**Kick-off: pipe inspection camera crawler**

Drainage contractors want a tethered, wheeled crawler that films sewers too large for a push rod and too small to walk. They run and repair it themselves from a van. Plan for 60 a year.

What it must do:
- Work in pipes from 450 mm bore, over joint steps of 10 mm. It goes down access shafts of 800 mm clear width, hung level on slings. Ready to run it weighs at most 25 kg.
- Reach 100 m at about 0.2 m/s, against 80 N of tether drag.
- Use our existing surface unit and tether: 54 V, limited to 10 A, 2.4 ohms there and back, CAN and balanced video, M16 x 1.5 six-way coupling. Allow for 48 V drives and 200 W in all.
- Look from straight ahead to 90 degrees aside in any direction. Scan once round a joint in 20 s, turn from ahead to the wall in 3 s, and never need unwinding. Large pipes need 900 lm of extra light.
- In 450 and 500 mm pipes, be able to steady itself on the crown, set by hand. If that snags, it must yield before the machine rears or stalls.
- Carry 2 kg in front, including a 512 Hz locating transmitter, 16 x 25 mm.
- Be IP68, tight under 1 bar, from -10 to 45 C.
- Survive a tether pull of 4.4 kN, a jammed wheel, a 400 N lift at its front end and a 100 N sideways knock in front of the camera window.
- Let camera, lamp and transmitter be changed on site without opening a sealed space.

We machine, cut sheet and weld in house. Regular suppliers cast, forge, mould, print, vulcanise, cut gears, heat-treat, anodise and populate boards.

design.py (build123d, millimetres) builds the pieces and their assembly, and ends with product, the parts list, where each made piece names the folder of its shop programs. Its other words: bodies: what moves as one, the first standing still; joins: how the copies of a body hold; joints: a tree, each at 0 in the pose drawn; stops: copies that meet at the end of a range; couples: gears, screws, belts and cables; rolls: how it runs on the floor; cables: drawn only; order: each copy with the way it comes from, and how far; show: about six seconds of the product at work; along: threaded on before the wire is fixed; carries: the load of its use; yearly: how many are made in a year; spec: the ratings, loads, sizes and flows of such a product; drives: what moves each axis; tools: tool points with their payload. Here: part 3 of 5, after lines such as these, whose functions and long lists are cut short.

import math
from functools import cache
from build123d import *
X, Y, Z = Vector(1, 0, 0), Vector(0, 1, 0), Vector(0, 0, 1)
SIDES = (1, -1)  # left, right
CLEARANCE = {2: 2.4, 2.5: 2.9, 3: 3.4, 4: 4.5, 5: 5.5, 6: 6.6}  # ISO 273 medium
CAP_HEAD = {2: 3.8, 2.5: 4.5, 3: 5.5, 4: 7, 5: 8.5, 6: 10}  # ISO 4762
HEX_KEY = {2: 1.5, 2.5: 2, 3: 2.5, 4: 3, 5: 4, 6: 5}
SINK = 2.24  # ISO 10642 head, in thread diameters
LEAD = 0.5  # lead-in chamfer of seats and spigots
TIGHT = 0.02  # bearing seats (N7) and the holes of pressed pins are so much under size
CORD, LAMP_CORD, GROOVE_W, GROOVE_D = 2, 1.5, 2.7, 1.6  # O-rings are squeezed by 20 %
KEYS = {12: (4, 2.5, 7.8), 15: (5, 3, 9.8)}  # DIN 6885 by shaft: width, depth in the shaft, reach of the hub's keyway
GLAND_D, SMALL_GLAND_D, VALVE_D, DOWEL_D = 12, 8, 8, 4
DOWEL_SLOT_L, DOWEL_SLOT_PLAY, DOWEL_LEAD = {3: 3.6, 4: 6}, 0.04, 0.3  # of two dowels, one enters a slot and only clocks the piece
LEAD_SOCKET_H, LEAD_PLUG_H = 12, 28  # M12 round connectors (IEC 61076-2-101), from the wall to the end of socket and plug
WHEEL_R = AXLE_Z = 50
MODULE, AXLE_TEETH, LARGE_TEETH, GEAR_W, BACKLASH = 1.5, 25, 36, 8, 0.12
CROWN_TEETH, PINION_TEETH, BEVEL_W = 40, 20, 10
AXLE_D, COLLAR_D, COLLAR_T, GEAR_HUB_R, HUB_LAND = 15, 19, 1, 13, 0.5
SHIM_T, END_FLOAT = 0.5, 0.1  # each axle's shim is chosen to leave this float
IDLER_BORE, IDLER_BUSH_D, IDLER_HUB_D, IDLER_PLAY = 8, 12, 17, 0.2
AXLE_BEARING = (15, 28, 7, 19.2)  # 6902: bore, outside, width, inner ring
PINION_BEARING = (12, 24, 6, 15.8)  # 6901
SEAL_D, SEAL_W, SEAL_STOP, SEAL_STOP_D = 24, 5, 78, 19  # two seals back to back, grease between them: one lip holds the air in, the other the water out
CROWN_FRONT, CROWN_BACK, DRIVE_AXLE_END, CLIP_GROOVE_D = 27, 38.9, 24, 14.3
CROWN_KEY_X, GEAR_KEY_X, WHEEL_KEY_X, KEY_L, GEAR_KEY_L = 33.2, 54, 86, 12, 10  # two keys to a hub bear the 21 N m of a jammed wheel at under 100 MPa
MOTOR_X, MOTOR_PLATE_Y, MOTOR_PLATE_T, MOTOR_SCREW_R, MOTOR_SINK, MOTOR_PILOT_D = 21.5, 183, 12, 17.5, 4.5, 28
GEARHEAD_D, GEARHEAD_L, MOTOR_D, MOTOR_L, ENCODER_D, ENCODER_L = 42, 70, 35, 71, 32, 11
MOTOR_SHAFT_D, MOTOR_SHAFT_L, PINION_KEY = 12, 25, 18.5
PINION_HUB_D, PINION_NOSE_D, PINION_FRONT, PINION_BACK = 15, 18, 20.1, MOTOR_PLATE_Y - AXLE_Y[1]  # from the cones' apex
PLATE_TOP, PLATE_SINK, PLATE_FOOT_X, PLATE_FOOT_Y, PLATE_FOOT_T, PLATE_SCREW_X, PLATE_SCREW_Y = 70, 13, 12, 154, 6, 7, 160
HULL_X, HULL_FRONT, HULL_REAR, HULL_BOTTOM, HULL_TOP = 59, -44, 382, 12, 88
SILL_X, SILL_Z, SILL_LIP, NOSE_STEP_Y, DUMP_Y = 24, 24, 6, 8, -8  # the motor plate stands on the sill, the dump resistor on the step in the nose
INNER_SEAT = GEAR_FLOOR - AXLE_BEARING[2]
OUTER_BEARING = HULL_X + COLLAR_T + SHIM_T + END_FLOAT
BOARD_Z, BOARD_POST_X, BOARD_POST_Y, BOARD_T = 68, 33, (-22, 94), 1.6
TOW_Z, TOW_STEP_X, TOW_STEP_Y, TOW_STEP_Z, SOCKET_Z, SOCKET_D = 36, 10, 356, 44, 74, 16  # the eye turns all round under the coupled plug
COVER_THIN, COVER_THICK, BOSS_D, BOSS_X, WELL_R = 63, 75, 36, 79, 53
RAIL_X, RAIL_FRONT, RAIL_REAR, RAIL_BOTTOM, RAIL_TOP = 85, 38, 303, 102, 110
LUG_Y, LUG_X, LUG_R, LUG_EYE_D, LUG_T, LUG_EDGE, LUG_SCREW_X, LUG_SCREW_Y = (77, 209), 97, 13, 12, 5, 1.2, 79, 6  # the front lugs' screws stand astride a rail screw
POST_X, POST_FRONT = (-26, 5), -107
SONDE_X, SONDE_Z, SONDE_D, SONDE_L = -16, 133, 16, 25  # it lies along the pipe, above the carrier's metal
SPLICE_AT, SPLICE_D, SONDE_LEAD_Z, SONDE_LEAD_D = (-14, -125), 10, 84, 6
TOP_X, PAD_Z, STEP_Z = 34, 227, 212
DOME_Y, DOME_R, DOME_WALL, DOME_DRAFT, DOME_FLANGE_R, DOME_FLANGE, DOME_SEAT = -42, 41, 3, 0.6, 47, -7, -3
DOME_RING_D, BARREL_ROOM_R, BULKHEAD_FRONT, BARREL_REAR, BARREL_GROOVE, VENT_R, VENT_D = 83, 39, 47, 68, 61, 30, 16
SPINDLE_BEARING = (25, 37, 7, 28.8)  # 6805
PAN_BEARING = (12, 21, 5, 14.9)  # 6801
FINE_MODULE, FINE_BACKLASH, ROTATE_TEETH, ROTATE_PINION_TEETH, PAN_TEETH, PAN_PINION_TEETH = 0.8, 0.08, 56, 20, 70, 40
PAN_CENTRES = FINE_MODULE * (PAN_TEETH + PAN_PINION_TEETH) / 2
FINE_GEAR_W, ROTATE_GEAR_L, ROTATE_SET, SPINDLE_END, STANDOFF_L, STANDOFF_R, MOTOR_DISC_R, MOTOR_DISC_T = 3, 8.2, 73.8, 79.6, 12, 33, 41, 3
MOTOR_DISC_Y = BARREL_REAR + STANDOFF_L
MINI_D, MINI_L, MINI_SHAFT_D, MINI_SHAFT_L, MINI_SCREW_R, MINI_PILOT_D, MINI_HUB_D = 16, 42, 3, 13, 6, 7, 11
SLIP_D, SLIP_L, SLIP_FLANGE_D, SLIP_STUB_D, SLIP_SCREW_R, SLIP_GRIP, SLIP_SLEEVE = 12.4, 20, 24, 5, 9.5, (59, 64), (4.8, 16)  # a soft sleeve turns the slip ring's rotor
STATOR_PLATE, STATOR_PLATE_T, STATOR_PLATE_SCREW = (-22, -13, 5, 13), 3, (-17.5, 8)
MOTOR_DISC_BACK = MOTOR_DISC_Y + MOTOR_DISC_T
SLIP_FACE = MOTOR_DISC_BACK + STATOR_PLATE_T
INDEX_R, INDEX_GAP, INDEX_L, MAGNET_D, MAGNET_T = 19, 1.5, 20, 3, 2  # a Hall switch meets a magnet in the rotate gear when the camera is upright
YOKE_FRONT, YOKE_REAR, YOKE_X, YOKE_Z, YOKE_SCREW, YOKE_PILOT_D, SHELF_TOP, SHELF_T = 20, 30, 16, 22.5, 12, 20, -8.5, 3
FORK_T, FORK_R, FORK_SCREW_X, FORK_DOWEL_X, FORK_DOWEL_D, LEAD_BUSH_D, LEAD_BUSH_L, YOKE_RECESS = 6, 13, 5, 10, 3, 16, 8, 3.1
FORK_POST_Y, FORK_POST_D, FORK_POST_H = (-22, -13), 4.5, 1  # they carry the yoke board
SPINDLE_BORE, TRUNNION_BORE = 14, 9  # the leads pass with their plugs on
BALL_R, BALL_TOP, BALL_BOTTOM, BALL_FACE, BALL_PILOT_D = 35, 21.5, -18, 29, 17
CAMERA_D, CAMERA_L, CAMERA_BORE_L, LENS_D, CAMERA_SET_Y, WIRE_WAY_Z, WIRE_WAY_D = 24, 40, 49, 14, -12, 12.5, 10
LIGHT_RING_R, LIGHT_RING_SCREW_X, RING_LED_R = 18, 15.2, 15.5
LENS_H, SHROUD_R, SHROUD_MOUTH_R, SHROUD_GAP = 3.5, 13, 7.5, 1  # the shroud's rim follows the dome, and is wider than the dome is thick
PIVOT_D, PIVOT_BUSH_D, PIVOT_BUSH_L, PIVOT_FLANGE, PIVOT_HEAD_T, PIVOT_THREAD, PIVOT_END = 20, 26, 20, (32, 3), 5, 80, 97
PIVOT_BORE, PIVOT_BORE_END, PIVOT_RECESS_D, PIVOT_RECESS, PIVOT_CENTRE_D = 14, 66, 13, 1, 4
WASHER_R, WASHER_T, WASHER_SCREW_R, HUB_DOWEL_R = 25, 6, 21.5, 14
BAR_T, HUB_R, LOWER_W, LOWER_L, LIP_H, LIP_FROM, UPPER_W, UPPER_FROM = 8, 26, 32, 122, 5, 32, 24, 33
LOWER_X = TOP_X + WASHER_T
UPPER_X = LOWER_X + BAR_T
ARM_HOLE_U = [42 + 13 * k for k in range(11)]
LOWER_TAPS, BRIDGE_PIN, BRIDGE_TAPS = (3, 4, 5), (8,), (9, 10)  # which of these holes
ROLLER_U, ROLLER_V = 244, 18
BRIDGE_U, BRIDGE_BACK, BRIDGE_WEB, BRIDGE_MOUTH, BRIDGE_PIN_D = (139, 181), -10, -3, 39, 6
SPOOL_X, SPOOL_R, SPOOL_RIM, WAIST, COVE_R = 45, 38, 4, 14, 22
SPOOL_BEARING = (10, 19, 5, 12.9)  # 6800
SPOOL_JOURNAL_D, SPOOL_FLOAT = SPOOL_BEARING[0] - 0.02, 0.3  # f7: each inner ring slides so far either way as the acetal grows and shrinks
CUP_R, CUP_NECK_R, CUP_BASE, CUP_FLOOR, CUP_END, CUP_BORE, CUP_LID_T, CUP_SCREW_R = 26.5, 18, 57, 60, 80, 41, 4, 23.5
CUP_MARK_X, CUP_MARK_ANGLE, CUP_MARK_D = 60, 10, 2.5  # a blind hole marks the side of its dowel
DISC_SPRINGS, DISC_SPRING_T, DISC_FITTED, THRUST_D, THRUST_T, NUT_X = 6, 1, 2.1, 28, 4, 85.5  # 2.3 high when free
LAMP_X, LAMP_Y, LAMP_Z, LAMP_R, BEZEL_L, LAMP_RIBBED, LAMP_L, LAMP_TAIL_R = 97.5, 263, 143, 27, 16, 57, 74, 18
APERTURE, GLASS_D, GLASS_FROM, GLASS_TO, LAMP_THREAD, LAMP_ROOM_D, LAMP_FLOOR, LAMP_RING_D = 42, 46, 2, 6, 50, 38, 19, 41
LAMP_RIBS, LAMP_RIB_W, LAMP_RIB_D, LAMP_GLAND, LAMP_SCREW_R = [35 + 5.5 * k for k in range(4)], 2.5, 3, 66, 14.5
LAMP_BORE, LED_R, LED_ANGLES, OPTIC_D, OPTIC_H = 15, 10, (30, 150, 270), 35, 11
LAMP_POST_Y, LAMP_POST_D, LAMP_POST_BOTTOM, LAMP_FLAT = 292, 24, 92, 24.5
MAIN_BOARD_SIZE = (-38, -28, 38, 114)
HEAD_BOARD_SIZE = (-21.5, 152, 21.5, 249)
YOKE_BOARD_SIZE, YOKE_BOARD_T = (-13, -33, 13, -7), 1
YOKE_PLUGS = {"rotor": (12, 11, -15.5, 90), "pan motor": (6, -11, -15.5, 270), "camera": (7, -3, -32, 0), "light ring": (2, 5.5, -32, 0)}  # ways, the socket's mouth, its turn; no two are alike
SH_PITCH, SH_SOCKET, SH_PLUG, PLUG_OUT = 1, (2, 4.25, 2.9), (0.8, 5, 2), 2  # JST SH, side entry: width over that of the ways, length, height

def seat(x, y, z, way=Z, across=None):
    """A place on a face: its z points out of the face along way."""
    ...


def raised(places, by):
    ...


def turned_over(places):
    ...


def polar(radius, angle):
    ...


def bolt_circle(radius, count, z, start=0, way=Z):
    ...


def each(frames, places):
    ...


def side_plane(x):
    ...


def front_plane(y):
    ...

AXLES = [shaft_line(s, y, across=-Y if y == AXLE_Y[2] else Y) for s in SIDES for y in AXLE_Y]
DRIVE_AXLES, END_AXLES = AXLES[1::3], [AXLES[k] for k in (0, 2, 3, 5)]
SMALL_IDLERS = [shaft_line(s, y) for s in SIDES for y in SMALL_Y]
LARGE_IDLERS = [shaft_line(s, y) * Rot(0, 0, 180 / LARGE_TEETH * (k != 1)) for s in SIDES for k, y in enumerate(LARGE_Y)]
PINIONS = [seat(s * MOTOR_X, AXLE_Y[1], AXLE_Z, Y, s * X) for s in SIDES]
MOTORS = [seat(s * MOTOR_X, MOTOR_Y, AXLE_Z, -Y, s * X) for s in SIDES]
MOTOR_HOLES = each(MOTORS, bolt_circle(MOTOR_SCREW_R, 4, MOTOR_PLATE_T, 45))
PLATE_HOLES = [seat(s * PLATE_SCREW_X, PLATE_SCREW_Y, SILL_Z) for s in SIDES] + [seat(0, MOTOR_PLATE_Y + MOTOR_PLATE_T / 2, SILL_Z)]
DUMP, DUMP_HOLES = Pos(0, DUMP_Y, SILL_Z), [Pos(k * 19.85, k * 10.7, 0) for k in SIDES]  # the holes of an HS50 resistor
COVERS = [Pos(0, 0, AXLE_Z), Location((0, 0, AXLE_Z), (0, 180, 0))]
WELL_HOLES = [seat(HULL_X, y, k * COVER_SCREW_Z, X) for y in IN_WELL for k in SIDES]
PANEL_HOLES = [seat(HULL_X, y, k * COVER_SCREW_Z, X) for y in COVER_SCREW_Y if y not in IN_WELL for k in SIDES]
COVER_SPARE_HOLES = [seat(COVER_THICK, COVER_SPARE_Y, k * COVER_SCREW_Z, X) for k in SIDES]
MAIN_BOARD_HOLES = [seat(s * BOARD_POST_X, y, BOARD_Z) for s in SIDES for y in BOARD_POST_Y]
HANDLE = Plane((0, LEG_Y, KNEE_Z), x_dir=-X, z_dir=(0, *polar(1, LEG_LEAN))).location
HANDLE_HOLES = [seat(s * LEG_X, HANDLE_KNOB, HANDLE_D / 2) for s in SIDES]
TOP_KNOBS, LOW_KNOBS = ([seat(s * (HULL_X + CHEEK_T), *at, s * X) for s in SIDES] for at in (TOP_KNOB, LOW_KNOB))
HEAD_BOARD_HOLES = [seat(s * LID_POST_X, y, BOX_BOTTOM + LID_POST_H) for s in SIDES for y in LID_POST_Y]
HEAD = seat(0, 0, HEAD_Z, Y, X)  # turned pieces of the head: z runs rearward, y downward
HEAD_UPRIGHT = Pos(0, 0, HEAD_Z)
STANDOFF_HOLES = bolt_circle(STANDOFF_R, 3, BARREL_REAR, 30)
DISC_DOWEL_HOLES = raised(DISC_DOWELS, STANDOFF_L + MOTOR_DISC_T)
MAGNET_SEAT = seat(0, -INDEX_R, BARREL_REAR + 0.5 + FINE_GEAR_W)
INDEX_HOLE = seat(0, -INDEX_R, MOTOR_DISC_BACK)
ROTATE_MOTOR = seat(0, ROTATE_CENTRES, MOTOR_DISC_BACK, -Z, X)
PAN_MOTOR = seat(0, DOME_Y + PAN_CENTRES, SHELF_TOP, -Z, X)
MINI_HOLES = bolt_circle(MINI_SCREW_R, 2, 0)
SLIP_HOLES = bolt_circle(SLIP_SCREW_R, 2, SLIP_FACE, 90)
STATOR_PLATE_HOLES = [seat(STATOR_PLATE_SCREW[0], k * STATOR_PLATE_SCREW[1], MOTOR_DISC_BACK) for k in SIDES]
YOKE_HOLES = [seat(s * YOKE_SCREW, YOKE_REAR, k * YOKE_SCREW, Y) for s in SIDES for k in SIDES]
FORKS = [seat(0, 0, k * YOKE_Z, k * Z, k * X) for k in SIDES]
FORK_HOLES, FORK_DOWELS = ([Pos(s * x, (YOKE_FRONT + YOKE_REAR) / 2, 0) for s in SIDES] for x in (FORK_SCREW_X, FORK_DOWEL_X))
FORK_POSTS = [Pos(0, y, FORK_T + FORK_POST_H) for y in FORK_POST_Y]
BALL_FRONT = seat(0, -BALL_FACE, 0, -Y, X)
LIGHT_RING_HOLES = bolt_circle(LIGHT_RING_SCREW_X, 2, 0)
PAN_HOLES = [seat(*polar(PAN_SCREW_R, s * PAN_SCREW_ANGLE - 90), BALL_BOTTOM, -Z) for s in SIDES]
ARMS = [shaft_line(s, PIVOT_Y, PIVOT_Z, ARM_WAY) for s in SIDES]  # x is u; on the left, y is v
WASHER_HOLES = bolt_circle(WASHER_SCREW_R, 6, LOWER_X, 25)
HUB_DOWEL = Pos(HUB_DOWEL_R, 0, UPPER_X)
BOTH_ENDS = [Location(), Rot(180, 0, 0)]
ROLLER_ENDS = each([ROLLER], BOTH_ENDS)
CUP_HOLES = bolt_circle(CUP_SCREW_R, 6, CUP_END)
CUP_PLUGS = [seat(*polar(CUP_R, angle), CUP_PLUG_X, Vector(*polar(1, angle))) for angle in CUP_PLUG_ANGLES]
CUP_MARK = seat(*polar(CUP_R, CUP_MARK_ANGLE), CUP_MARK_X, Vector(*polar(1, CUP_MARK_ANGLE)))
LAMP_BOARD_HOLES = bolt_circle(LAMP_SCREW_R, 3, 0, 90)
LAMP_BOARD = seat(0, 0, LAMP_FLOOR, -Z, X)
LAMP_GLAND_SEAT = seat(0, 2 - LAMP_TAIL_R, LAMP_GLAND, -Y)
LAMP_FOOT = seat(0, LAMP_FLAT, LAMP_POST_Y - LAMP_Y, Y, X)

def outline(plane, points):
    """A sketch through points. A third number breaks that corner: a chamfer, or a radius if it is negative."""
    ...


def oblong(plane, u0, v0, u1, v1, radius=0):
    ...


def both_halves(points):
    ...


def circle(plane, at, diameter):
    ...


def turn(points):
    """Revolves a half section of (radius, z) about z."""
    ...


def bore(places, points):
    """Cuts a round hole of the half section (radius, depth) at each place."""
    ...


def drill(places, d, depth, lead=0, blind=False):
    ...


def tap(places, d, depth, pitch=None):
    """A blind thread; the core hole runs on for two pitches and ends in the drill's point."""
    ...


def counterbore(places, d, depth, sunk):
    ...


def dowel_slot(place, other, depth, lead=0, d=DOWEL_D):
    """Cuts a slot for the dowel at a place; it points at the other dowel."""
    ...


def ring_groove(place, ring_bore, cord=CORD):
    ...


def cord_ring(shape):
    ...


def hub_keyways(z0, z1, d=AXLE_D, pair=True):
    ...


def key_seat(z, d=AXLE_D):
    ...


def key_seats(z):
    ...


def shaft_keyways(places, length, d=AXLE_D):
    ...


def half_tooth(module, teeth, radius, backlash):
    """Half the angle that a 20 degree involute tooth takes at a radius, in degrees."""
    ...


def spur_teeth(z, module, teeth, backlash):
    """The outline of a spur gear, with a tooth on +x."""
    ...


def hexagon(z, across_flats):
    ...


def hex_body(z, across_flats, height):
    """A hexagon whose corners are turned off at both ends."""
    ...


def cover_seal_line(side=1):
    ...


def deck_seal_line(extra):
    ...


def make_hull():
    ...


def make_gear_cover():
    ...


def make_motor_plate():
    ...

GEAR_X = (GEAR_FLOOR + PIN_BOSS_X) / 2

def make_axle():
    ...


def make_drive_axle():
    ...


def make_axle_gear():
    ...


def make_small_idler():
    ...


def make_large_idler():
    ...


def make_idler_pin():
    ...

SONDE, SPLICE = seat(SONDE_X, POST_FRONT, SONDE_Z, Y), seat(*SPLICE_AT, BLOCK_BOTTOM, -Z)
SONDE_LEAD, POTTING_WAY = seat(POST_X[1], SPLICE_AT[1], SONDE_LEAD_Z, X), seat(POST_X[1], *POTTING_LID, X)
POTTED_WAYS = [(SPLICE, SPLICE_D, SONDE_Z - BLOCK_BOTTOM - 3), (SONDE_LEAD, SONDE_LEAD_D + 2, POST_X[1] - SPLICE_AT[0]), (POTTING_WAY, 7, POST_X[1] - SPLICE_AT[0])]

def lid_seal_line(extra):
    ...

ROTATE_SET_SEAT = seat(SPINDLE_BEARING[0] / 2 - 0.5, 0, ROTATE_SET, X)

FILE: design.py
@cache
def make_rotate_gear():
    r, end = SPINDLE_BEARING[0] / 2, BARREL_REAR + ROTATE_GEAR_L
    with BuildPart() as gear:
        extrude(spur_teeth(BARREL_REAR + 0.5, FINE_MODULE, ROTATE_TEETH, FINE_BACKLASH), FINE_GEAR_W)
        turn([(0, BARREL_REAR), (14.2, BARREL_REAR), (14.2, BARREL_REAR + 0.5), (16.5, BARREL_REAR + 0.5), (16.5, end), (0, end)])
        drill([seat(0, 0, BARREL_REAR, -Z)], 2 * r, ROTATE_GEAR_L, 0.3)
        drill(raised([ROTATE_SET_SEAT], 5), 3, 6)
        drill([MAGNET_SEAT], MAGNET_D + 0.1, MAGNET_T)
    return gear.part


PINION_HUB_FROM, PINION_SET = 5.5, 8  # from the small motors' faces
MINI_SET_SEAT = seat(MINI_SHAFT_D / 2 - 0.5, 0, PINION_SET, X)


def fine_pinion(teeth, start):
    with BuildPart() as pinion:
        extrude(spur_teeth(start, FINE_MODULE, teeth, FINE_BACKLASH), FINE_GEAR_W)
        extrude(circle(Plane.XY.offset(PINION_HUB_FROM), (0, 0), MINI_HUB_D), start - PINION_HUB_FROM)
        drill([seat(0, 0, PINION_HUB_FROM, -Z)], MINI_SHAFT_D, start + FINE_GEAR_W, 0.3)
        drill(raised([MINI_SET_SEAT], 5), 3, 6)
    return pinion.part


@cache
def make_rotate_pinion():
    return fine_pinion(ROTATE_PINION_TEETH, 11.5)


@cache
def make_pan_pinion():
    return fine_pinion(PAN_PINION_TEETH, BALL_TOP + SHELF_TOP - FINE_GEAR_W)


@cache
def make_motor_disc():
    with BuildPart() as disc:
        extrude(circle(Plane.XY.offset(MOTOR_DISC_Y), (0, 0), 2 * MOTOR_DISC_R), MOTOR_DISC_T)
        drill([Pos(0, 0, MOTOR_DISC_BACK)], SLIP_FLANGE_D + 1, MOTOR_DISC_T)
        drill(STATOR_PLATE_HOLES, 3, MOTOR_DISC_T)
        drill([INDEX_HOLE], 4, MOTOR_DISC_T)
        drill(DISC_DOWEL_HOLES[1:], DOWEL_D + 0.02, MOTOR_DISC_T)
        dowel_slot(*DISC_DOWEL_HOLES, MOTOR_DISC_T)
        drill(raised(STANDOFF_HOLES, STANDOFF_L + MOTOR_DISC_T), CLEARANCE[3], MOTOR_DISC_T)
        drill(turned_over([ROTATE_MOTOR]), MINI_PILOT_D, MOTOR_DISC_T)
        drill(turned_over(each([ROTATE_MOTOR], MINI_HOLES)), CLEARANCE[2], MOTOR_DISC_T)
    return disc.part


@cache
def make_stator_plate():
    with BuildPart() as plate:
        with BuildSketch(Plane.XY.offset(MOTOR_DISC_BACK)):
            add(oblong(Plane.XY, *STATOR_PLATE, 2))
            SlotCenterPoint((SLIP_D, 0), (0, 0), SLIP_D + 0.6, mode=Mode.SUBTRACT)
        extrude(amount=STATOR_PLATE_T)
        drill(SLIP_HOLES, 2, STATOR_PLATE_T)
        drill(raised(STATOR_PLATE_HOLES, STATOR_PLATE_T), CLEARANCE[3], STATOR_PLATE_T)
    return plate.part


@cache
def make_yoke():
    with BuildPart() as yoke:
        extrude(oblong(front_plane(YOKE_REAR), -YOKE_X, -YOKE_Z, YOKE_X, YOKE_Z), YOKE_REAR - YOKE_FRONT)
        extrude(oblong(front_plane(YOKE_FRONT), -10, SHELF_TOP - SHELF_T, 10, SHELF_TOP), YOKE_FRONT - DOME_Y - PAN_CENTRES + 7)  # shelf of the pan motor
        bore([seat(0, YOKE_REAR, 0, Y)], [(YOKE_PILOT_D / 2 + 0.3, 0), (YOKE_PILOT_D / 2, 0.3), (YOKE_PILOT_D / 2, YOKE_RECESS), (LEAD_BUSH_D / 2, YOKE_RECESS), (LEAD_BUSH_D / 2, YOKE_REAR - YOKE_FRONT)])
        drill(YOKE_HOLES, 3, YOKE_REAR - YOKE_FRONT)
        tap(each(FORKS, FORK_HOLES), 3, 7)
        drill(each(FORKS, FORK_DOWELS), FORK_DOWEL_D - TIGHT, 5.5, 0.3, blind=True)
        drill(turned_over([PAN_MOTOR]), MINI_PILOT_D, SHELF_T)
        drill(turned_over(each([PAN_MOTOR], MINI_HOLES)), CLEARANCE[2], SHELF_T)
    return yoke.part


@cache
def make_fork_arm():
    outside, width = PAN_BEARING[1] - TIGHT / 2, PAN_BEARING[2]
    with BuildPart() as arm:
        extrude(outline(Plane.XY, both_halves([(FORK_R, DOME_Y), (FORK_R, YOKE_REAR)])), FORK_T)
        extrude(circle(Plane.XY, (0, DOME_Y), 2 * FORK_R), FORK_T)
        bore([seat(0, DOME_Y, 0, -Z)], [(outside / 2 + 0.3, 0), (outside / 2, 0.3), (outside / 2, width), (9.5, width), (9.5, FORK_T)])
        drill([Pos(0, DOME_Y + PAN_CENTRES, FORK_T)], MINI_D + 1.5, FORK_T)
        drill(raised(FORK_HOLES, FORK_T), CLEARANCE[3], FORK_T)
        drill(turned_over(FORK_DOWELS[1:]), FORK_DOWEL_D, FORK_T, DOWEL_LEAD)
        dowel_slot(*turned_over(FORK_DOWELS), FORK_T, DOWEL_LEAD, FORK_DOWEL_D)
        for post in FORK_POSTS:
            extrude(circle(Plane(post), (0, 0), FORK_POST_D), -FORK_POST_H)
        drill(FORK_POSTS, 2, FORK_T + FORK_POST_H)
    return arm.part

CAMERA_SET, WIRE_WAY = seat(0, CAMERA_SET_Y, BALL_BOTTOM, -Z), BALL_FRONT * Pos(0, WIRE_WAY_Z, 0)


@cache
def make_camera_ball():
    pin, end, shoulder = (PAN_BEARING[0] + TIGHT / 4) / 2, YOKE_Z + PAN_BEARING[2], PAN_BEARING[3] / 2 - 0.05  # the trunnions are k5
    with BuildPart() as ball:
        with BuildSketch(Plane.XZ):
            Circle(BALL_R)
            add(oblong(Plane.XY, 0, BALL_BOTTOM, BALL_R + 1, BALL_TOP), mode=Mode.INTERSECT)
        revolve(axis=Axis.Z)
        pilot = BALL_PILOT_D / 2 - 0.02
        turn([(0, -end), (pin, -end, 0.3), (pin, -YOKE_Z), (shoulder, -YOKE_Z), (shoulder, -BALL_TOP), (pilot, -BALL_TOP, 0.3), (pilot, 0), (shoulder, 0), (shoulder, YOKE_Z), (pin, YOKE_Z), (pin, end, 0.3), (0, end)])
        extrude(circle(Plane(BALL_FRONT), (0, 0), 2 * BALL_R), BALL_R, mode=Mode.SUBTRACT)
        drill([BALL_FRONT], CAMERA_D + 0.1, CAMERA_BORE_L)
        drill([WIRE_WAY], WIRE_WAY_D, CAMERA_BORE_L - 4)  # the leads' way
        drill([Pos(0, 0, end)], TRUNNION_BORE, end, 0.3)
        tap(each([BALL_FRONT], LIGHT_RING_HOLES), 2, 5.5)
        tap(PAN_HOLES, 3, 6)
        drill([CAMERA_SET], 3, 8)
    return ball.part


@cache
def make_lens_shroud():
    r, rim_r = LENS_D / 2 + 0.05, DOME_R - DOME_WALL - SHROUD_GAP
    mouth, edge = ((radius, math.sqrt(rim_r**2 - radius**2) - BALL_FACE) for radius in (SHROUD_MOUTH_R, SHROUD_R))
    with BuildPart() as shroud:  # it keeps the LEDs, and what the dome mirrors of them, out of the lens
        with BuildSketch(Plane.XZ):
            with BuildLine():
                Polyline(mouth, (r, LENS_H), (r, BOARD_T + 0.3), (r + 0.3, BOARD_T), (SHROUD_R, BOARD_T), edge)
                RadiusArc(mouth, edge, rim_r)
            make_face()
        revolve(axis=Axis.Z)
    return shroud.part


@cache
def make_pan_gear():
    with BuildPart() as gear:
        extrude(spur_teeth(-BALL_TOP, FINE_MODULE, PAN_TEETH, FINE_BACKLASH).rotate(Axis.Z, 90), BALL_TOP + BALL_BOTTOM)
        drill([Pos(0, 0, BALL_BOTTOM)], BALL_PILOT_D, BALL_TOP + BALL_BOTTOM, 0.3)
        drill(raised(PAN_HOLES, BALL_TOP + BALL_BOTTOM), CLEARANCE[3], BALL_TOP + BALL_BOTTOM)
    return gear.part


# ======================================================================== arms and roller
def arm_holes(z, which):
    return [Pos(ARM_HOLE_U[k], 0, z) for k in which]


@cache
def make_lower_bar():
    with BuildPart() as bar:
        with BuildSketch(Plane.XY.offset(LOWER_X)) as flat:
            Circle(HUB_R)
            add(oblong(Plane.XY, 0, -LOWER_W / 2, LOWER_L, LOWER_W / 2))
            fillet([v for v in flat.vertices() if 1 < v.X < HUB_R], 8)
        extrude(amount=BAR_T)
        for k in SIDES:  # the lips guide the upper bar
            extrude(oblong(Plane.XY.offset(UPPER_X), LIP_FROM, k * (UPPER_W / 2 + 0.3), LOWER_L, k * LOWER_W / 2), LIP_H)
        drill([Pos(0, 0, UPPER_X)], PIVOT_D, BAR_T, 0.3)
        drill([HUB_DOWEL], DOWEL_D - TIGHT, BAR_T, 0.3)
        drill(raised(WASHER_HOLES, BAR_T), CLEARANCE[3], BAR_T)
        drill(arm_holes(UPPER_X, LOWER_TAPS), 6, BAR_T)
    return bar.part


@cache
def make_upper_bar():
    half = UPPER_W / 2
    corners = [(UPPER_FROM, -half, -4), (ROLLER_U - 30, -half, -30), (ROLLER_U - 3, ROLLER_V - 21, -6), (ROLLER_U + 16, ROLLER_V - 8, -2), (ROLLER_U + 15, ROLLER_V + 10, -2)]
    corners += [(ROLLER_U + 2, ROLLER_V + 16, -2), (ROLLER_U - 10, ROLLER_V + 11, -4), (ROLLER_U - 17, half, -4), (UPPER_FROM, half, -4)]
    with BuildPart() as bar:
        extrude(outline(Plane.XY, corners), BAR_T)
        drill(arm_holes(BAR_T, range(len(ARM_HOLE_U))) + [Pos(ROLLER_U, ROLLER_V, BAR_T)], CLEARANCE[6], BAR_T)
    return bar.part


@cache
def make_cross_piece():
    section = [(UPPER_X, BRIDGE_BACK), (UPPER_X, UPPER_W / 2), (BRIDGE_MOUTH, UPPER_W / 2), (BRIDGE_MOUTH - UPPER_W / 2 + BRIDGE_WEB, BRIDGE_WEB, -5.5)]
    with BuildPart() as piece:
        extrude(outline(Plane((BRIDGE_U[1], 0, 0), x_dir=Z, z_dir=-X), both_halves(section)), BRIDGE_U[1] - BRIDGE_U[0])
        drill(each(BOTH_ENDS, arm_holes(UPPER_X, BRIDGE_TAPS)), 6, UPPER_X - 20)
        drill(each(BOTH_ENDS, arm_holes(UPPER_X, BRIDGE_PIN)), BRIDGE_PIN_D - TIGHT, 9, 0.3, blind=True)
    return piece.part


@cache
def make_spool():
    cheek, seat_r, seat_x = SPOOL_X - SPOOL_RIM, SPOOL_BEARING[1] / 2 - 2 * TIGHT, SPOOL_X - SPOOL_BEARING[2]
    half = [(7.5, seat_x), (seat_r, seat_x), (seat_r, SPOOL_X, LEAD), (SPOOL_R, SPOOL_X, -1.5), (SPOOL_R, cheek), (WAIST, cheek, -COVE_R)]
    with BuildPart() as spool:
        turn(half + [(p[0], -p[1], *p[2:]) for p in half[::-1]])
    return spool.part


@cache
def make_spool_axle():
    r, shoulder, end = SPOOL_JOURNAL_D / 2, SPOOL_X - SPOOL_BEARING[2] - SPOOL_FLOAT, UPPER_X
    with BuildPart() as axle:  # the screws draw the bars onto its ends
        turn([(0, -end), (r, -end, LEAD), (r, -shoulder), (6.5, -shoulder), (6.5, shoulder), (r, shoulder), (r, end, LEAD), (0, end)])
        tap([Pos(0, 0, end), seat(0, 0, -end, -Z)], 6, 14)
    return axle.part


@cache
def make_spool_spacer():
    r, nose = SPOOL_BEARING[0] / 2 + 0.05, SPOOL_X + SPOOL_FLOAT
    with BuildPart() as spacer:
        turn([(r, nose), (6.4, nose), (6.4, nose + 0.5), (9, nose + 0.5), (9, UPPER_X), (r, UPPER_X)])
    return spacer.part


@cache
def make_pivot_shaft():
    r, head, hollow, floor = PIVOT_D / 2 - 0.02, -UPPER_X - PIVOT_HEAD_T, PIVOT_BORE / 2, PIVOT_END - PIVOT_RECESS
    outside = [(CUP_NECK_R, head, 1), (CUP_NECK_R, -UPPER_X), (r, -UPPER_X), (r, PIVOT_THREAD - 3), (r - 1.1, PIVOT_THREAD - 3), (r - 1.1, PIVOT_THREAD), (PIVOT_D / 2, PIVOT_THREAD), (PIVOT_D / 2, PIVOT_END, 1)]
    end = [(PIVOT_RECESS_D / 2, PIVOT_END), (PIVOT_RECESS_D / 2, floor), (PIVOT_CENTRE_D / 2, floor), (0, floor - PIVOT_CENTRE_D / 2)]
    with BuildPart() as shaft:
        turn([(hollow, head), *outside, *end, (0, PIVOT_BORE_END + 0.18 * PIVOT_BORE), (hollow, PIVOT_BORE_END)])
        drill([seat(HUB_DOWEL_R, 0, head, -Z)], DOWEL_D, PIVOT_HEAD_T)
    return shaft.part


@cache
def make_friction_washer():
    r = PIVOT_FLANGE[0] / 2 + 0.5
    with BuildPart() as washer:
        turn([(r, TOP_X), (WASHER_R, TOP_X), (WASHER_R, LOWER_X), (r, LOWER_X)])
        drill(WASHER_HOLES, 3, WASHER_T)
    return washer.part


@cache
def make_spring_cup():
    r = PIVOT_D / 2 + 0.05
    with BuildPart() as cup:
        turn([(r, UPPER_X, 0.3), (CUP_NECK_R, UPPER_X), (CUP_NECK_R, CUP_BASE), (CUP_R, CUP_BASE, 1), (CUP_R, CUP_END, LEAD), (CUP_BORE / 2, CUP_END, LEAD), (CUP_BORE / 2, CUP_FLOOR), (r, CUP_FLOOR)])
        drill(turned_over([HUB_DOWEL]), DOWEL_D, 7, 0.3, blind=True)
        tap(CUP_HOLES, 3, 7)
        drill(CUP_PLUGS, 4, CUP_R - CUP_BORE / 2 + 1)
        bore([CUP_MARK], [(CUP_MARK_D / 2, 0), (CUP_MARK_D / 2, 3), (0, 3 + 0.3 * CUP_MARK_D)])
    return cup.part


@cache
def make_cup_lid():
    top = CUP_END + CUP_LID_T
    with BuildPart() as lid:
        turn([(THRUST_D / 2 + 0.1, CUP_END, 0.3), (CUP_R + 0.5, CUP_END, LEAD), (CUP_R + 0.5, top, LEAD), (THRUST_D / 2 + 0.1, top)])
        drill(raised(CUP_HOLES, CUP_LID_T), CLEARANCE[3], CUP_LID_T)
    return lid.part


@cache
def make_thrust_sleeve():
    r, start = PIVOT_D / 2 + 0.05, CUP_FLOOR + DISC_SPRINGS * DISC_FITTED
    with BuildPart() as sleeve:
        turn([(r, start, 0.3), (CUP_BORE / 2 - 0.2, start), (CUP_BORE / 2 - 0.2, start + THRUST_T), (THRUST_D / 2, start + THRUST_T), (THRUST_D / 2, NUT_X, LEAD), (r, NUT_X)])
    return sleeve.part


# ======================================================================== lamp
@cache
def make_lamp_post():
    top, tab = LAMP_Z - LAMP_FLAT - LAMP_POST_BOTTOM, RAIL_BOTTOM - LAMP_POST_BOTTOM
    with BuildPart() as post:
        extrude(circle(Plane.XY, (0, 0), LAMP_POST_D), top)
        extrude(oblong(Plane.XY, LUG_SCREW_X - LAMP_X - 6, -LAMP_POST_D / 2, 0, LAMP_POST_D / 2), tab)
        counterbore([seat(0, 0, 0, -Z)], 5, top, 9.5)
        counterbore([seat(LUG_SCREW_X - LAMP_X, k * LUG_SCREW_Y, 0, -Z) for k in SIDES], 4, tab, 4.5)
    return post.part


@cache
def make_lamp_body():
    thread, ribs = LAMP_THREAD / 2, []
    for z in LAMP_RIBS:
        ribs += [(LAMP_R, z), (LAMP_R - LAMP_RIB_D, z), (LAMP_R - LAMP_RIB_D, z + LAMP_RIB_W), (LAMP_R, z + LAMP_RIB_W)]
    outside = [(thread, GLASS_TO, 1), (thread, BEZEL_L - 3), (thread - 1.1, BEZEL_L - 3), (thread - 1.1, BEZEL_L), (LAMP_R, BEZEL_L), *ribs, (LAMP_R, LAMP_RIBBED, 1), (LAMP_TAIL_R, LAMP_RIBBED), (LAMP_TAIL_R, LAMP_L, 1.5), (0, LAMP_L)]
    inside = [(0, LAMP_L - 3), (LAMP_BORE / 2, LAMP_L - 3), (LAMP_BORE / 2, LAMP_FLOOR), (LAMP_ROOM_D / 2, LAMP_FLOOR), (LAMP_ROOM_D / 2, GLASS_TO)]
    with BuildPart() as body:
        turn(outside + inside)
        ring_groove(seat(0, 0, GLASS_TO, -Z), LAMP_RING_D, LAMP_CORD)
        tap(each([LAMP_BOARD], LAMP_BOARD_HOLES), 2.5, 5.5)
        extrude(oblong(Plane(LAMP_FOOT), -LAMP_R, -LAMP_POST_D / 2 - 0.2, LAMP_R, LAMP_POST_D / 2 + 0.2), 5, mode=Mode.SUBTRACT)
        tap([LAMP_FOOT], 5, 9)
        extrude(circle(Plane(LAMP_GLAND_SEAT), (0, 0), 13), 3, mode=Mode.SUBTRACT)
        drill([LAMP_GLAND_SEAT], SMALL_GLAND_D, 10)
    return body.part


@cache
def make_lamp_bezel():
    thread = LAMP_THREAD / 2
    with BuildPart() as bezel:
        turn([(APERTURE / 2, 0, 1), (LAMP_R, 0, 1.5), (LAMP_R, BEZEL_L - 0.2), (thread, BEZEL_L - 0.2, LEAD), (thread, GLASS_TO + 2), (thread + 0.2, GLASS_TO + 2), (thread + 0.2, GLASS_TO - 1), (GLASS_D / 2 + 0.1, GLASS_TO - 1), (GLASS_D / 2 + 0.1, GLASS_FROM), (APERTURE / 2, GLASS_FROM)])
    return bezel.part


# ======================================================================== circuit boards
BOARD_CORNER, BOARD_HOLE = 7.5, {2: 2.2, 2.5: 2.7, 3: 3.2}
LIGHT_RING_BORE, LAMP_BOARD_R = LENS_D + 1, LAMP_ROOM_D / 2 - 0.5
LAMP_BOARD_T = 0.8  # thin, so that the LEDs' heat has a short way to the lamp body


def oblong_board(size, holes):
    with BuildPart() as board:
        extrude(oblong(Plane.XY, *size, BOARD_CORNER), BOARD_T)
        drill([Pos(h.position.X, h.position.Y, BOARD_T) for h in holes], BOARD_HOLE[3], BOARD_T)
    return board.part


@cache
def make_main_board():
    return oblong_board(MAIN_BOARD_SIZE, MAIN_BOARD_HOLES)


@cache
def make_head_board():
    return oblong_board(HEAD_BOARD_SIZE, HEAD_BOARD_HOLES)


@cache
def make_yoke_board():
    with BuildPart() as board:
        extrude(oblong(Plane.XY, *YOKE_BOARD_SIZE, 1), YOKE_BOARD_T)
        drill([Pos(0, y, YOKE_BOARD_T) for y in FORK_POST_Y], BOARD_HOLE[2], YOKE_BOARD_T)
    return board.part


@cache
def make_light_ring():
    with BuildPart() as board:
        turn([(LIGHT_RING_BORE / 2, 0), (LIGHT_RING_R, 0), (LIGHT_RING_R, BOARD_T), (LIGHT_RING_BORE / 2, BOARD_T)])
        drill(raised(LIGHT_RING_HOLES, BOARD_T), BOARD_HOLE[2], BOARD_T)
    return board.part


@cache
def make_lamp_board():
    with BuildPart() as board:
        extrude(circle(Plane.XY, (0, 0), 2 * LAMP_BOARD_R), LAMP_BOARD_T)
        drill(raised(LAMP_BOARD_HOLES, LAMP_BOARD_T), BOARD_HOLE[2.5], LAMP_BOARD_T)
    return board.part


# ======================================================================== bought parts
def shank(d, length, top=0):
    return [(d / 2, top), (d / 2, -length, 0.11 * d), (0, -length)]


@cache
def make_cap_screw(d, length):
    with BuildPart() as screw:
        turn([(0, d), (CAP_HEAD[d] / 2, d, 0.1 * d), (CAP_HEAD[d] / 2, 0), *shank(d, length)])
        extrude(hexagon(d, HEX_KEY[d]), -0.55 * d, mode=Mode.SUBTRACT)
    return screw.part


@cache
def make_countersunk_screw(d, length):
    with BuildPart() as screw:
        turn([(0, 0), (SINK * d / 2, 0), *shank(d, length, (1 - SINK) * d / 2)])
        extrude(hexagon(0, 0.64 * d), -0.44 * d, mode=Mode.SUBTRACT)
    return screw.part


@cache
def make_button_screw(d, length):
    r, high = {3: 5.7, 4: 7.6, 5: 9.5, 6: 10.5}[d] / 2, 0.55 * d
    with BuildPart() as screw:
        with BuildSketch(Plane.XZ):
            with BuildLine():
                Polyline((r, 0.08 * d), (r, 0), (d / 2, 0), (d / 2, 0.11 * d - length), (0.39 * d, -length), (0, -length), (0, high), (0.4 * d, high))
                RadiusArc((0.4 * d, high), (r, 0.08 * d), 0.9 * d)
            make_face()
        revolve(axis=Axis.Z)
        extrude(hexagon(high, 0.64 * d), -0.35 * d, mode=Mode.SUBTRACT)
    return screw.part


@cache
def make_hexagon_screw(d, length):
    with BuildPart() as screw:
        hex_body(0, 1.75 * d, 0.7 * d)
        turn([(0, 0), *shank(d, length)])
    return screw.part


@cache
def make_set_screw(d, length):
    with BuildPart() as screw:
        turn([(0, 0), *shank(d, length)])
        extrude(hexagon(0, d / 2), -0.39 * length, mode=Mode.SUBTRACT)
    return screw.part


@cache
def make_dowel(d, length):
    with BuildPart() as dowel:
        turn([(0, 0), (d / 2, 0, 0.1 * d), (d / 2, length, 0.1 * d), (0, length)])
    return dowel.part


@cache
def make_ring(inside, outside, length, edge=0):
    """A plain bush, a bearing's ring or, without a bore, a glass."""
    with BuildPart() as ring:
        turn([(inside / 2, 0, edge), (outside / 2, 0, edge), (outside / 2, length, edge), (inside / 2, length, edge)])
    return ring.part


@cache
def make_lead_bush():
    r, way, under = LEAD_BUSH_D / 2, SPINDLE_BORE / 2, YOKE_REAR - YOKE_RECESS
    front = under + 1 - LEAD_BUSH_L
    with BuildPart() as bush:  # its flange is shut in between yoke and spindle
        turn([(way, front, 0.3), (r, front, 0.3), (r, under), (r + 1.5, under), (r + 1.5, under + 1), (way, under + 1, LEAD)])
    return bush.part


@cache
def make_pivot_bush():
    r, outer, (flange_d, flange_t) = PIVOT_D / 2, PIVOT_BUSH_D / 2, PIVOT_FLANGE
    with BuildPart() as bush:  # ISO 2795; z = 0 is the underside of its flange
        turn([(r, flange_t - PIVOT_BUSH_L, 0.4), (outer, flange_t - PIVOT_BUSH_L, 0.4), (outer, 0), (flange_d / 2, 0), (flange_d / 2, flange_t), (r, flange_t, 0.4)])
    return bush.part


def make_inner_ring(bearing):
    return make_ring(bearing[0], bearing[3], bearing[2])


@cache
def make_outer_ring(bearing):
    bore_d, outside, width, inner = bearing
    lip = (outside + inner) / 4 + 0.5
    with BuildPart() as ring:  # with its balls and seals
        turn([(inner / 2 + 0.05, 0.3), (lip, 0.3), (lip, 0), (outside / 2, 0), (outside / 2, width), (lip, width), (lip, width - 0.3), (inner / 2 + 0.05, width - 0.3)])
    return ring.part


@cache
def make_o_ring(bore_d, cord=CORD):
    with BuildPart() as ring:
        Torus((bore_d + cord) / 2, cord / 2)
    return ring.part


@cache
def make_cover_seal():
    return cord_ring(cover_seal_line())


@cache
def make_deck_seal():
    return cord_ring(deck_seal_line)


@cache
def make_lid_seal():
    return cord_ring(lid_seal_line)


@cache
def make_shaft_seal():
    r, room = AXLE_D / 2, (SEAL_D - AXLE_D) / 2
    case = [(0.93, 0), (1, 0.1), (1, 0.9), (0.93, 1), (0.76, 1), (0.72, 0.95), (0.72, 0.28)]
    lips = [(0.3, 0.28), (0.25, 0.42), (0.4, 0.62), (0.36, 0.88), (0.23, 0.95), (0, 0.72), (0.205, 0.28), (0, 0.1), (0, 0.04), (0.22, 0)]
    with BuildPart() as seal:
        turn([(r + a * room, b * SEAL_W) for a, b in case] + [(r + a * SEAL_W, b * SEAL_W) for a, b in lips])
    return seal.part


@cache
def make_key(length, d=AXLE_D):
    wide = KEYS[d][0]
    with BuildPart() as key:
        with BuildSketch():
            Rectangle(length, wide)
        extrude(amount=wide)
    return key.part


@cache
def make_circlip(groove_d, thick, lug, wide, gap):
    r = groove_d / 2
    with BuildPart() as clip:
        with BuildSketch():
            with Locations((0, 0.2 * wide)):
                Circle(r + 0.8 * wide)
            with Locations((0, -0.6 * r)):
                Rectangle(3 * gap, r + lug, align=(Align.CENTER, Align.MAX))
            Circle(r + lug, mode=Mode.INTERSECT)
            Circle(r, mode=Mode.SUBTRACT)
            Rectangle(gap, r + 2 * lug, align=(Align.CENTER, Align.MAX), mode=Mode.SUBTRACT)
            with Locations((-gap, -math.sqrt((r + lug / 2) ** 2 - gap**2)), (gap, -math.sqrt((r + lug / 2) ** 2 - gap**2))):
                Circle(lug / 4.4, mode=Mode.SUBTRACT)
        extrude(amount=thick)
    return clip.part


def bevel_teeth(teeth, mate, back, start):
    """Straight bevel teeth on their root cone, about z, with the apex at the origin."""
    cone = math.atan2(teeth, mate)
    far = MODULE * math.hypot(teeth, mate) / 2
    near, virtual = (far - BEVEL_W) / far, teeth / math.cos(cone)
    along, out = Vector(math.sin(cone), 0, math.cos(cone)), Vector(math.cos(cone), 0, -math.sin(cone))
    pitch_r = MODULE * virtual / 2

    def flank(rise, way):
        radial, across = polar(pitch_r + rise, half_tooth(MODULE, virtual, pitch_r + rise, 2 * BACKLASH))
        return along * far + out * (radial - pitch_r) + Y * (way * across)

    rises = [k * MODULE for k in (-1.5, -0.6, 0, 0.5, 1)]
    corners = [flank(h, 1) for h in rises] + [flank(h, -1) for h in rises[::-1]]
    tooth = Solid.make_loft([Wire.make_polygon([p * f for p in corners]) for f in (near + 0.003, 0.997)], ruled=True)
    root, heel = along * far - out * 1.25 * MODULE, along * far - out * 1.6 * MODULE
    with BuildPart() as gear:
        turn([(0, heel.Z * near), (heel.X * near, heel.Z * near), (root.X * near, root.Z * near), (root.X, root.Z), (heel.X, heel.Z), (heel.X - 1, back), (0, back)])
        with PolarLocations(0, teeth, start):
            add(tooth)
    return gear.part


@cache
def make_crown_gear():
    neck, land = SEAL_D / 2 - 0.5, INNER_SEAT - HUB_LAND
    hub = [(0, CROWN_FRONT), (GEAR_HUB_R, CROWN_FRONT), (GEAR_HUB_R, CROWN_BACK), (neck, CROWN_BACK), (neck, land), (COLLAR_D / 2, land), (COLLAR_D / 2, INNER_SEAT), (0, INNER_SEAT)]
    with BuildPart() as gear:
        add(bevel_teeth(CROWN_TEETH, PINION_TEETH, CROWN_BACK - MOTOR_X, 0))
        turn([(r, x - MOTOR_X) for r, x in hub])
        drill([Pos(0, 0, INNER_SEAT - MOTOR_X)], AXLE_D, INNER_SEAT, 0.3)
        hub_keyways(0, INNER_SEAT)
    return gear.part


@cache
def make_bevel_pinion():
    with BuildPart() as gear:  # its hub lies between the bearing's inner ring and the end washer
        add(bevel_teeth(PINION_TEETH, CROWN_TEETH, PINION_BACK - 1, 180 / PINION_TEETH))
        extrude(circle(Plane.XY.offset(PINION_FRONT), (0, 0), PINION_HUB_D), PINION_BACK - PINION_FRONT)
        extrude(circle(Plane.XY.offset(PINION_FRONT), (0, 0), PINION_NOSE_D), BEVEL_W / 2)
        drill([Pos(0, 0, PINION_BACK)], MOTOR_SHAFT_D, PINION_BACK, 0.3)
        hub_keyways(0, PINION_BACK, MOTOR_SHAFT_D, pair=False)
    return gear.part


@cache
def make_drive_motor():
    can, end = -GEARHEAD_L - MOTOR_L, -GEARHEAD_L - MOTOR_L - ENCODER_L
    with BuildPart() as motor:
        turn([(MOTOR_SHAFT_D / 2 + 0.03, 2), (MOTOR_PILOT_D / 2 - 0.01, 2, 0.3), (MOTOR_PILOT_D / 2 - 0.01, 0), (GEARHEAD_D / 2, 0, LEAD), (GEARHEAD_D / 2, -GEARHEAD_L, 1), (MOTOR_D / 2, -GEARHEAD_L), (MOTOR_D / 2, can, LEAD), (ENCODER_D / 2, can), (ENCODER_D / 2, end, 1), (0, end), (0, -20), (MOTOR_SHAFT_D / 2 + 0.03, -20)])
        drill(bolt_circle(MOTOR_SCREW_R, 4, 0, 45), 4, 10)
    return motor.part


@cache
def make_drive_motor_shaft():
    with BuildPart() as shaft:
        turn([(0, -19.9), (MOTOR_SHAFT_D / 2, -19.9), (MOTOR_SHAFT_D / 2, MOTOR_SHAFT_L, LEAD), (0, MOTOR_SHAFT_L)])
        shaft_keyways([key_seat(PINION_KEY, MOTOR_SHAFT_D)], KEY_L, MOTOR_SHAFT_D)
        tap([Pos(0, 0, MOTOR_SHAFT_L)], 5, 11)
    return shaft.part


@cache
def make_mini_motor():
    r = MINI_SHAFT_D / 2 + 0.03
    with BuildPart() as motor:
        turn([(r, 1.5), (MINI_PILOT_D / 2 - 0.01, 1.5, 0.3), (MINI_PILOT_D / 2 - 0.01, 0), (MINI_D / 2, 0), (MINI_D / 2, -21), (MINI_D / 2 - 0.5, -21), (MINI_D / 2 - 0.5, -MINI_L, LEAD), (0, -MINI_L), (0, -8), (r, -8)])
        drill(MINI_HOLES, 2, 4)
    return motor.part


@cache
def make_mini_motor_shaft():
    with BuildPart() as shaft:
        turn([(0, -7.9), (MINI_SHAFT_D / 2, -7.9), (MINI_SHAFT_D / 2, MINI_SHAFT_L, 0.2), (0, MINI_SHAFT_L)])
        extrude(oblong(side_plane(MINI_SET_SEAT.position.X), -2, 3, 2, MINI_SHAFT_L), 1, mode=Mode.SUBTRACT)
    return shaft.part


@cache
def make_slip_ring_stator():
    face, flange, r = SLIP_FACE, SLIP_FLANGE_D / 2, SLIP_STUB_D / 2 + 0.03
    with BuildPart() as stator:
        turn([(r, face - SLIP_L), (SLIP_D / 2, face - SLIP_L, 0.3), (SLIP_D / 2, face), (flange, face), (flange, face + 2), (4, face + 2), (4, face + 5), (0, face + 5), (0, face - 4), (r, face - 4)])
        drill(raised(SLIP_HOLES, 2), CLEARANCE[2], 2)
    return stator.part


@cache
def make_slip_ring_rotor():
    with BuildPart() as rotor:
        turn([(0, SLIP_GRIP[0]), (SLIP_STUB_D / 2, SLIP_GRIP[0], 0.3), (SLIP_STUB_D / 2, SLIP_FACE - 4.1), (0, SLIP_FACE - 4.1)])
    return rotor.part


@cache
def make_wire_plug(socket, plug):
    """It stands out of its socket toward -y. Two bevelled corners key it."""
    wide, long, high = plug
    low = (socket[2] - high) / 2
    with BuildPart() as housing:
        extrude(outline(front_plane(long - PLUG_OUT), both_halves([(wide / 2, low), (wide / 2, low + high, high / 4)])), long)
    return housing.part


@cache
def make_wire_socket(socket, plug):
    wide, long, high = socket
    cavity = make_wire_plug(socket, (plug[0] - TIGHT, plug[1], plug[2] - TIGHT))
    with BuildPart() as housing:
        extrude(oblong(Plane.XY, -wide / 2, 0, wide / 2, long), high)
        add(cavity, mode=Mode.SUBTRACT)
    return housing.part


def sh_sizes(name):
    return [(YOKE_PLUGS[name][0] * SH_PITCH + more, long, high) for more, long, high in (SH_SOCKET, SH_PLUG)]


@cache
def make_standoff():
    with BuildPart() as standoff:
        hex_body(0, 5.5, STANDOFF_L)
        turn([(0, 0), *shank(3, 6)])
        drill([Pos(0, 0, STANDOFF_L)], 3, 6)
    return standoff.part


@cache
def make_camera():
    with BuildPart() as camera:
        turn([(0, 2.5), (LENS_D / 2 - 1.5, 2), (LENS_D / 2 - 1.5, LENS_H), (LENS_D / 2, LENS_H, 0.3), (LENS_D / 2, 0), (CAMERA_D / 2, 0), (CAMERA_D / 2, -CAMERA_L, 1), (0, -CAMERA_L)])
    return camera.part


@cache
def make_gland(d):
    spanner, high, way = (14, 19, 3.3) if d == GLAND_D else (11, 14, 2.6)
    with BuildPart() as gland:
        hex_body(0, spanner, 0.24 * high)
        turn([(0, -6), (d / 2, -6, 0.7), (d / 2, 0.3 * high), (0.48 * spanner, 0.3 * high), (0.48 * spanner, high, -0.18 * spanner), (0, high)])
        extrude(hexagon(0.3 * high, spanner), 0.34 * high)
        drill([Pos(0, 0, high)], 2 * way, high + 6)
    return gland.part


@cache
def make_lead_socket():
    with BuildPart() as socket:  # with its sealing ring
        hex_body(0, 14, 4)
        turn([(0, -6), (GLAND_D / 2, -6, 0.7), (GLAND_D / 2, LEAD_SOCKET_H, LEAD), (0, LEAD_SOCKET_H)])
        drill([Pos(0, 0, LEAD_SOCKET_H)], 8, 7)
    return socket.part


@cache
def make_lead_plug():
    r, mouth = GLAND_D / 2, LEAD_SOCKET_H - 6
    with BuildPart() as plug:  # with its coupling nut
        turn([(0, mouth), (3.95, mouth, LEAD), (3.95, LEAD_SOCKET_H), (r, LEAD_SOCKET_H), (r, mouth), (7.5, mouth, LEAD), (7.5, 17, LEAD), (5.5, 17), (4.5, LEAD_PLUG_H), (0, LEAD_PLUG_H)])
    return plug.part


@cache
def make_dump_resistor():
    with BuildPart() as resistor:
        extrude(oblong(Plane.XY, -24.5, -7.5, 24.5, 7.5), 15)
        for k in SIDES:
            extrude(oblong(Plane.XY, k * 15, 0, k * 24.5, k * 14), 2)
        extrude(circle(Plane.YZ, (0, 7.5), 2), 35, both=True)
        drill(raised(DUMP_HOLES, 2), 3.2, 2)
    return resistor.part


@cache
def make_index_switch():
    with BuildPart() as switch:
        turn([(0, 0), (2, 0, 0.4), (2, INDEX_L, 0.4), (0, INDEX_L)])
    return switch.part


@cache
def make_lamp_lens():
    foot = [(2.8, LAMP_BOARD_T), (3.8, LAMP_BOARD_T), (7.3, LAMP_BOARD_T + OPTIC_H - 1.5), (0, LAMP_BOARD_T + OPTIC_H - 1.5), (0, LAMP_BOARD_T + 3.5), (2.8, LAMP_BOARD_T + 3.5)]
    with BuildPart() as cone:
        turn(foot)
    with BuildPart() as lens:  # a cone stands over each LED
        extrude(circle(Plane.XY.offset(LAMP_BOARD_T + OPTIC_H), (0, 0), OPTIC_D), -1.5)
        with Locations(*[polar(LED_R, angle) for angle in LED_ANGLES]):
            add(cone.part)
    return lens.part


@cache
def make_fill_valve():
    with BuildPart() as valve:  # with its cap
        hex_body(0, 11, 4)
        turn([(0, -6), (VALVE_D / 2, -6, 0.6), (VALVE_D / 2, 6), (5, 6), (5, 16, -2), (0, 16)])
        drill([seat(0, 0, -6, -Z)], 3, 14)
    return valve.part


@cache
def make_relief_valve():
    with BuildPart() as valve:  # with its sealing ring
        hex_body(0, 11, 4)
        turn([(0, -6), (VALVE_D / 2, -6, 0.6), (VALVE_D / 2, 4), (5, 4), (5, 12, 1), (0, 12)])
        drill([seat(0, 0, -6, -Z)], 3, 14)
    return valve.part


@cache
def make_tether_socket():
    with BuildPart() as socket:
        hex_body(0, 22, 6)
        turn([(0, -12), (SOCKET_D / 2, -12, 1), (SOCKET_D / 2, 6), (10, 6), (10, 18, 1), (6, 18), (6, 8), (0, 8)])
    return socket.part


@cache
def make_tether_plug():
    with BuildPart() as plug:  # with its coupling sleeve and bend guard
        turn([(0, 8), (5.95, 8, LEAD), (5.95, 18), (10, 18), (10, 9), (13, 9, 1), (13, 32, 1), (10, 32), (10, 46), (5.5, 72), (4, 72), (4, 60), (0, 60)])
    return plug.part


@cache
def make_disc_spring():
    with BuildPart() as disc:  # DIN 2093 C 40, as fitted
        turn([(20, 0), (20, DISC_SPRING_T), (10.2, DISC_FITTED), (10.2, DISC_FITTED - DISC_SPRING_T)])
    return disc.part


@cache
def make_thin_nut(d, across_flats):
    with BuildPart() as nut:
        hex_body(0, across_flats, d / 2)
        drill([Pos(0, 0, d / 2)], d, d / 2)
    return nut.part

@cache
def make_sonde():
    with BuildPart() as sonde:
        turn([(0, 0), (SONDE_D / 2, 0, LEAD), (SONDE_D / 2, -SONDE_L, 1), (0, -SONDE_L)])
    return sonde.part


@cache
def make_potting_resin():
    with BuildPart() as resin:  # as it has set round the lead
        for place, d, depth in POTTED_WAYS:
            extrude(circle(Plane(place), (0, 0), d - 0.05), -depth)
        drill([SONDE], SONDE_D + 0.05, SONDE_L)
        drill([SONDE_LEAD], SONDE_LEAD_D, POST_X[1] - SPLICE_AT[0])
    return resin.part


# ======================================================================== assembly
RING_UP = CORD / 2 - GROOVE_D  # an O-ring's middle, from the face that holds its groove
IDLERS = SMALL_IDLERS + LARGE_IDLERS
BEARING_SEATS = raised(AXLES, INNER_SEAT) + raised(AXLES, OUTER_BEARING)
SEAL_SEATS = raised(AXLES, SEAL_STOP - SEAL_W)  # the seals' backs meet here
PINION_SEATS = raised(MOTORS, MOTOR_PLATE_T - PINION_BEARING[2])
SPINDLE_SEATS = [HEAD * Pos(0, 0, y) for y in (BULKHEAD_FRONT, BARREL_REAR - SPINDLE_BEARING[2])]
PAN_SEATS = [HEAD_UPRIGHT * fork * Pos(0, DOME_Y, 0) for fork in FORKS]
SPOOL_SEATS = raised(ROLLER_ENDS, SPOOL_X - SPOOL_BEARING[2])
MINI_MOTORS = [HEAD * ROTATE_MOTOR, HEAD_UPRIGHT * PAN_MOTOR]
MINI_SHAFTS = [motor * Rot(0, 0, 180 / teeth) for motor, teeth in zip(MINI_MOTORS, (ROTATE_PINION_TEETH, PAN_PINION_TEETH))]
KNOBS = TOP_KNOBS + each([HANDLE], HANDLE_HOLES) + LOW_KNOBS
SPRING_PLACES = [ARMS[0] * Pos(0, 0, CUP_FLOOR + DISC_FITTED * (k + k % 2)) * Rot(180 * (k % 2), 0, 0) for k in range(DISC_SPRINGS)]

if __name__ == "__main__":
    assembly = Compound(children=[
        Location() * make_hull(),  # Hull-1
        *[at * make_gear_cover() for at in COVERS],  # Gear cover
        *[at * Pos(0, 0, -AXLE_Z) * make_cover_seal() for at in COVERS],  # Cover seal
        *[at * make_countersunk_screw(4, 12) for at in raised(each(COVERS, WELL_HOLES), COVER_THIN - HULL_X)],  # Well screw
        *[at * make_countersunk_screw(4, 25) for at in raised(each(COVERS, PANEL_HOLES), COVER_THICK - HULL_X)],  # Panel screw
        *[at * make_countersunk_screw(4, 8) for at in each(COVERS, COVER_SPARE_HOLES)],  # Blanking screw
        *[at * make_outer_ring(AXLE_BEARING) for at in BEARING_SEATS],  # Axle bearing outer
        *[at * make_inner_ring(AXLE_BEARING) for at in BEARING_SEATS],  # Axle bearing inner
        *[at * make_shaft_seal() for at in SEAL_SEATS + turned_over(SEAL_SEATS)],  # Shaft seal
        *[at * make_ring(AXLE_D, 21, SHIM_T) for at in raised(AXLES, HULL_X + COLLAR_T)],  # Axle shim
        *[at * make_axle() for at in END_AXLES],  # Axle
        *[at * make_drive_axle() for at in DRIVE_AXLES],  # Drive axle
        *[at * make_axle_gear() for at in AXLES],  # Axle gear
        *[at * make_key(GEAR_KEY_L) for at in each(AXLES, key_seats(GEAR_KEY_X))],  # Gear key
        *[at * make_key(KEY_L) for at in each(AXLES, key_seats(WHEEL_KEY_X))],  # Wheel key
        *[at * make_key(KEY_L) for at in each(DRIVE_AXLES, key_seats(CROWN_KEY_X))],  # Crown key
        *[at * make_crown_gear() for at in raised(DRIVE_AXLES, MOTOR_X)],  # Crown gear
        *[at * make_circlip(CLIP_GROOVE_D, 1, 3.6, 2.2, 3.3) for at in raised(DRIVE_AXLES, CROWN_FRONT - 1)],  # Crown circlip
        *[at * make_small_idler() for at in SMALL_IDLERS],  # Small idler
        *[at * make_large_idler() for at in LARGE_IDLERS],  # Large idler
        *[at * make_ring(IDLER_BORE, IDLER_BUSH_D, GEAR_W, 0.4) for at in raised(IDLERS, GEAR_X - GEAR_W / 2)],  # Idler bush
        *[at * make_idler_pin() for at in IDLERS],  # Idler pin
        Location() * make_motor_plate(),  # Motor plate-1
        *[at * make_cap_screw(4, 12) for at in raised(PLATE_HOLES[:2], PLATE_FOOT_T)],  # Plate screw
        PLATE_HOLES[2] * Pos(0, 0, PLATE_TOP - SILL_Z - PLATE_SINK) * make_cap_screw(4, 40),  # Long plate screw-1
        *[at * make_outer_ring(PINION_BEARING) for at in PINION_SEATS],  # Pinion bearing outer
        *[at * make_inner_ring(PINION_BEARING) for at in PINION_SEATS],  # Pinion bearing inner
        *[at * make_drive_motor() for at in MOTORS],  # Drive motor
        *[at * make_drive_motor_shaft() for at in MOTORS],  # Drive motor shaft
        *[at * make_cap_screw(4, 16) for at in raised(MOTOR_HOLES, -MOTOR_SINK)],  # Motor screw
        *[at * make_bevel_pinion() for at in PINIONS],  # Bevel pinion
        *[at * key_seat(PINION_KEY, MOTOR_SHAFT_D) * make_key(KEY_L, MOTOR_SHAFT_D) for at in MOTORS],  # Pinion key
        *[at * make_ring(5.3, 15, 1) for at in raised(MOTORS, MOTOR_SHAFT_L)],  # Pinion washer
        *[at * make_cap_screw(5, 10) for at in raised(MOTORS, MOTOR_SHAFT_L + 1)],  # Pinion screw
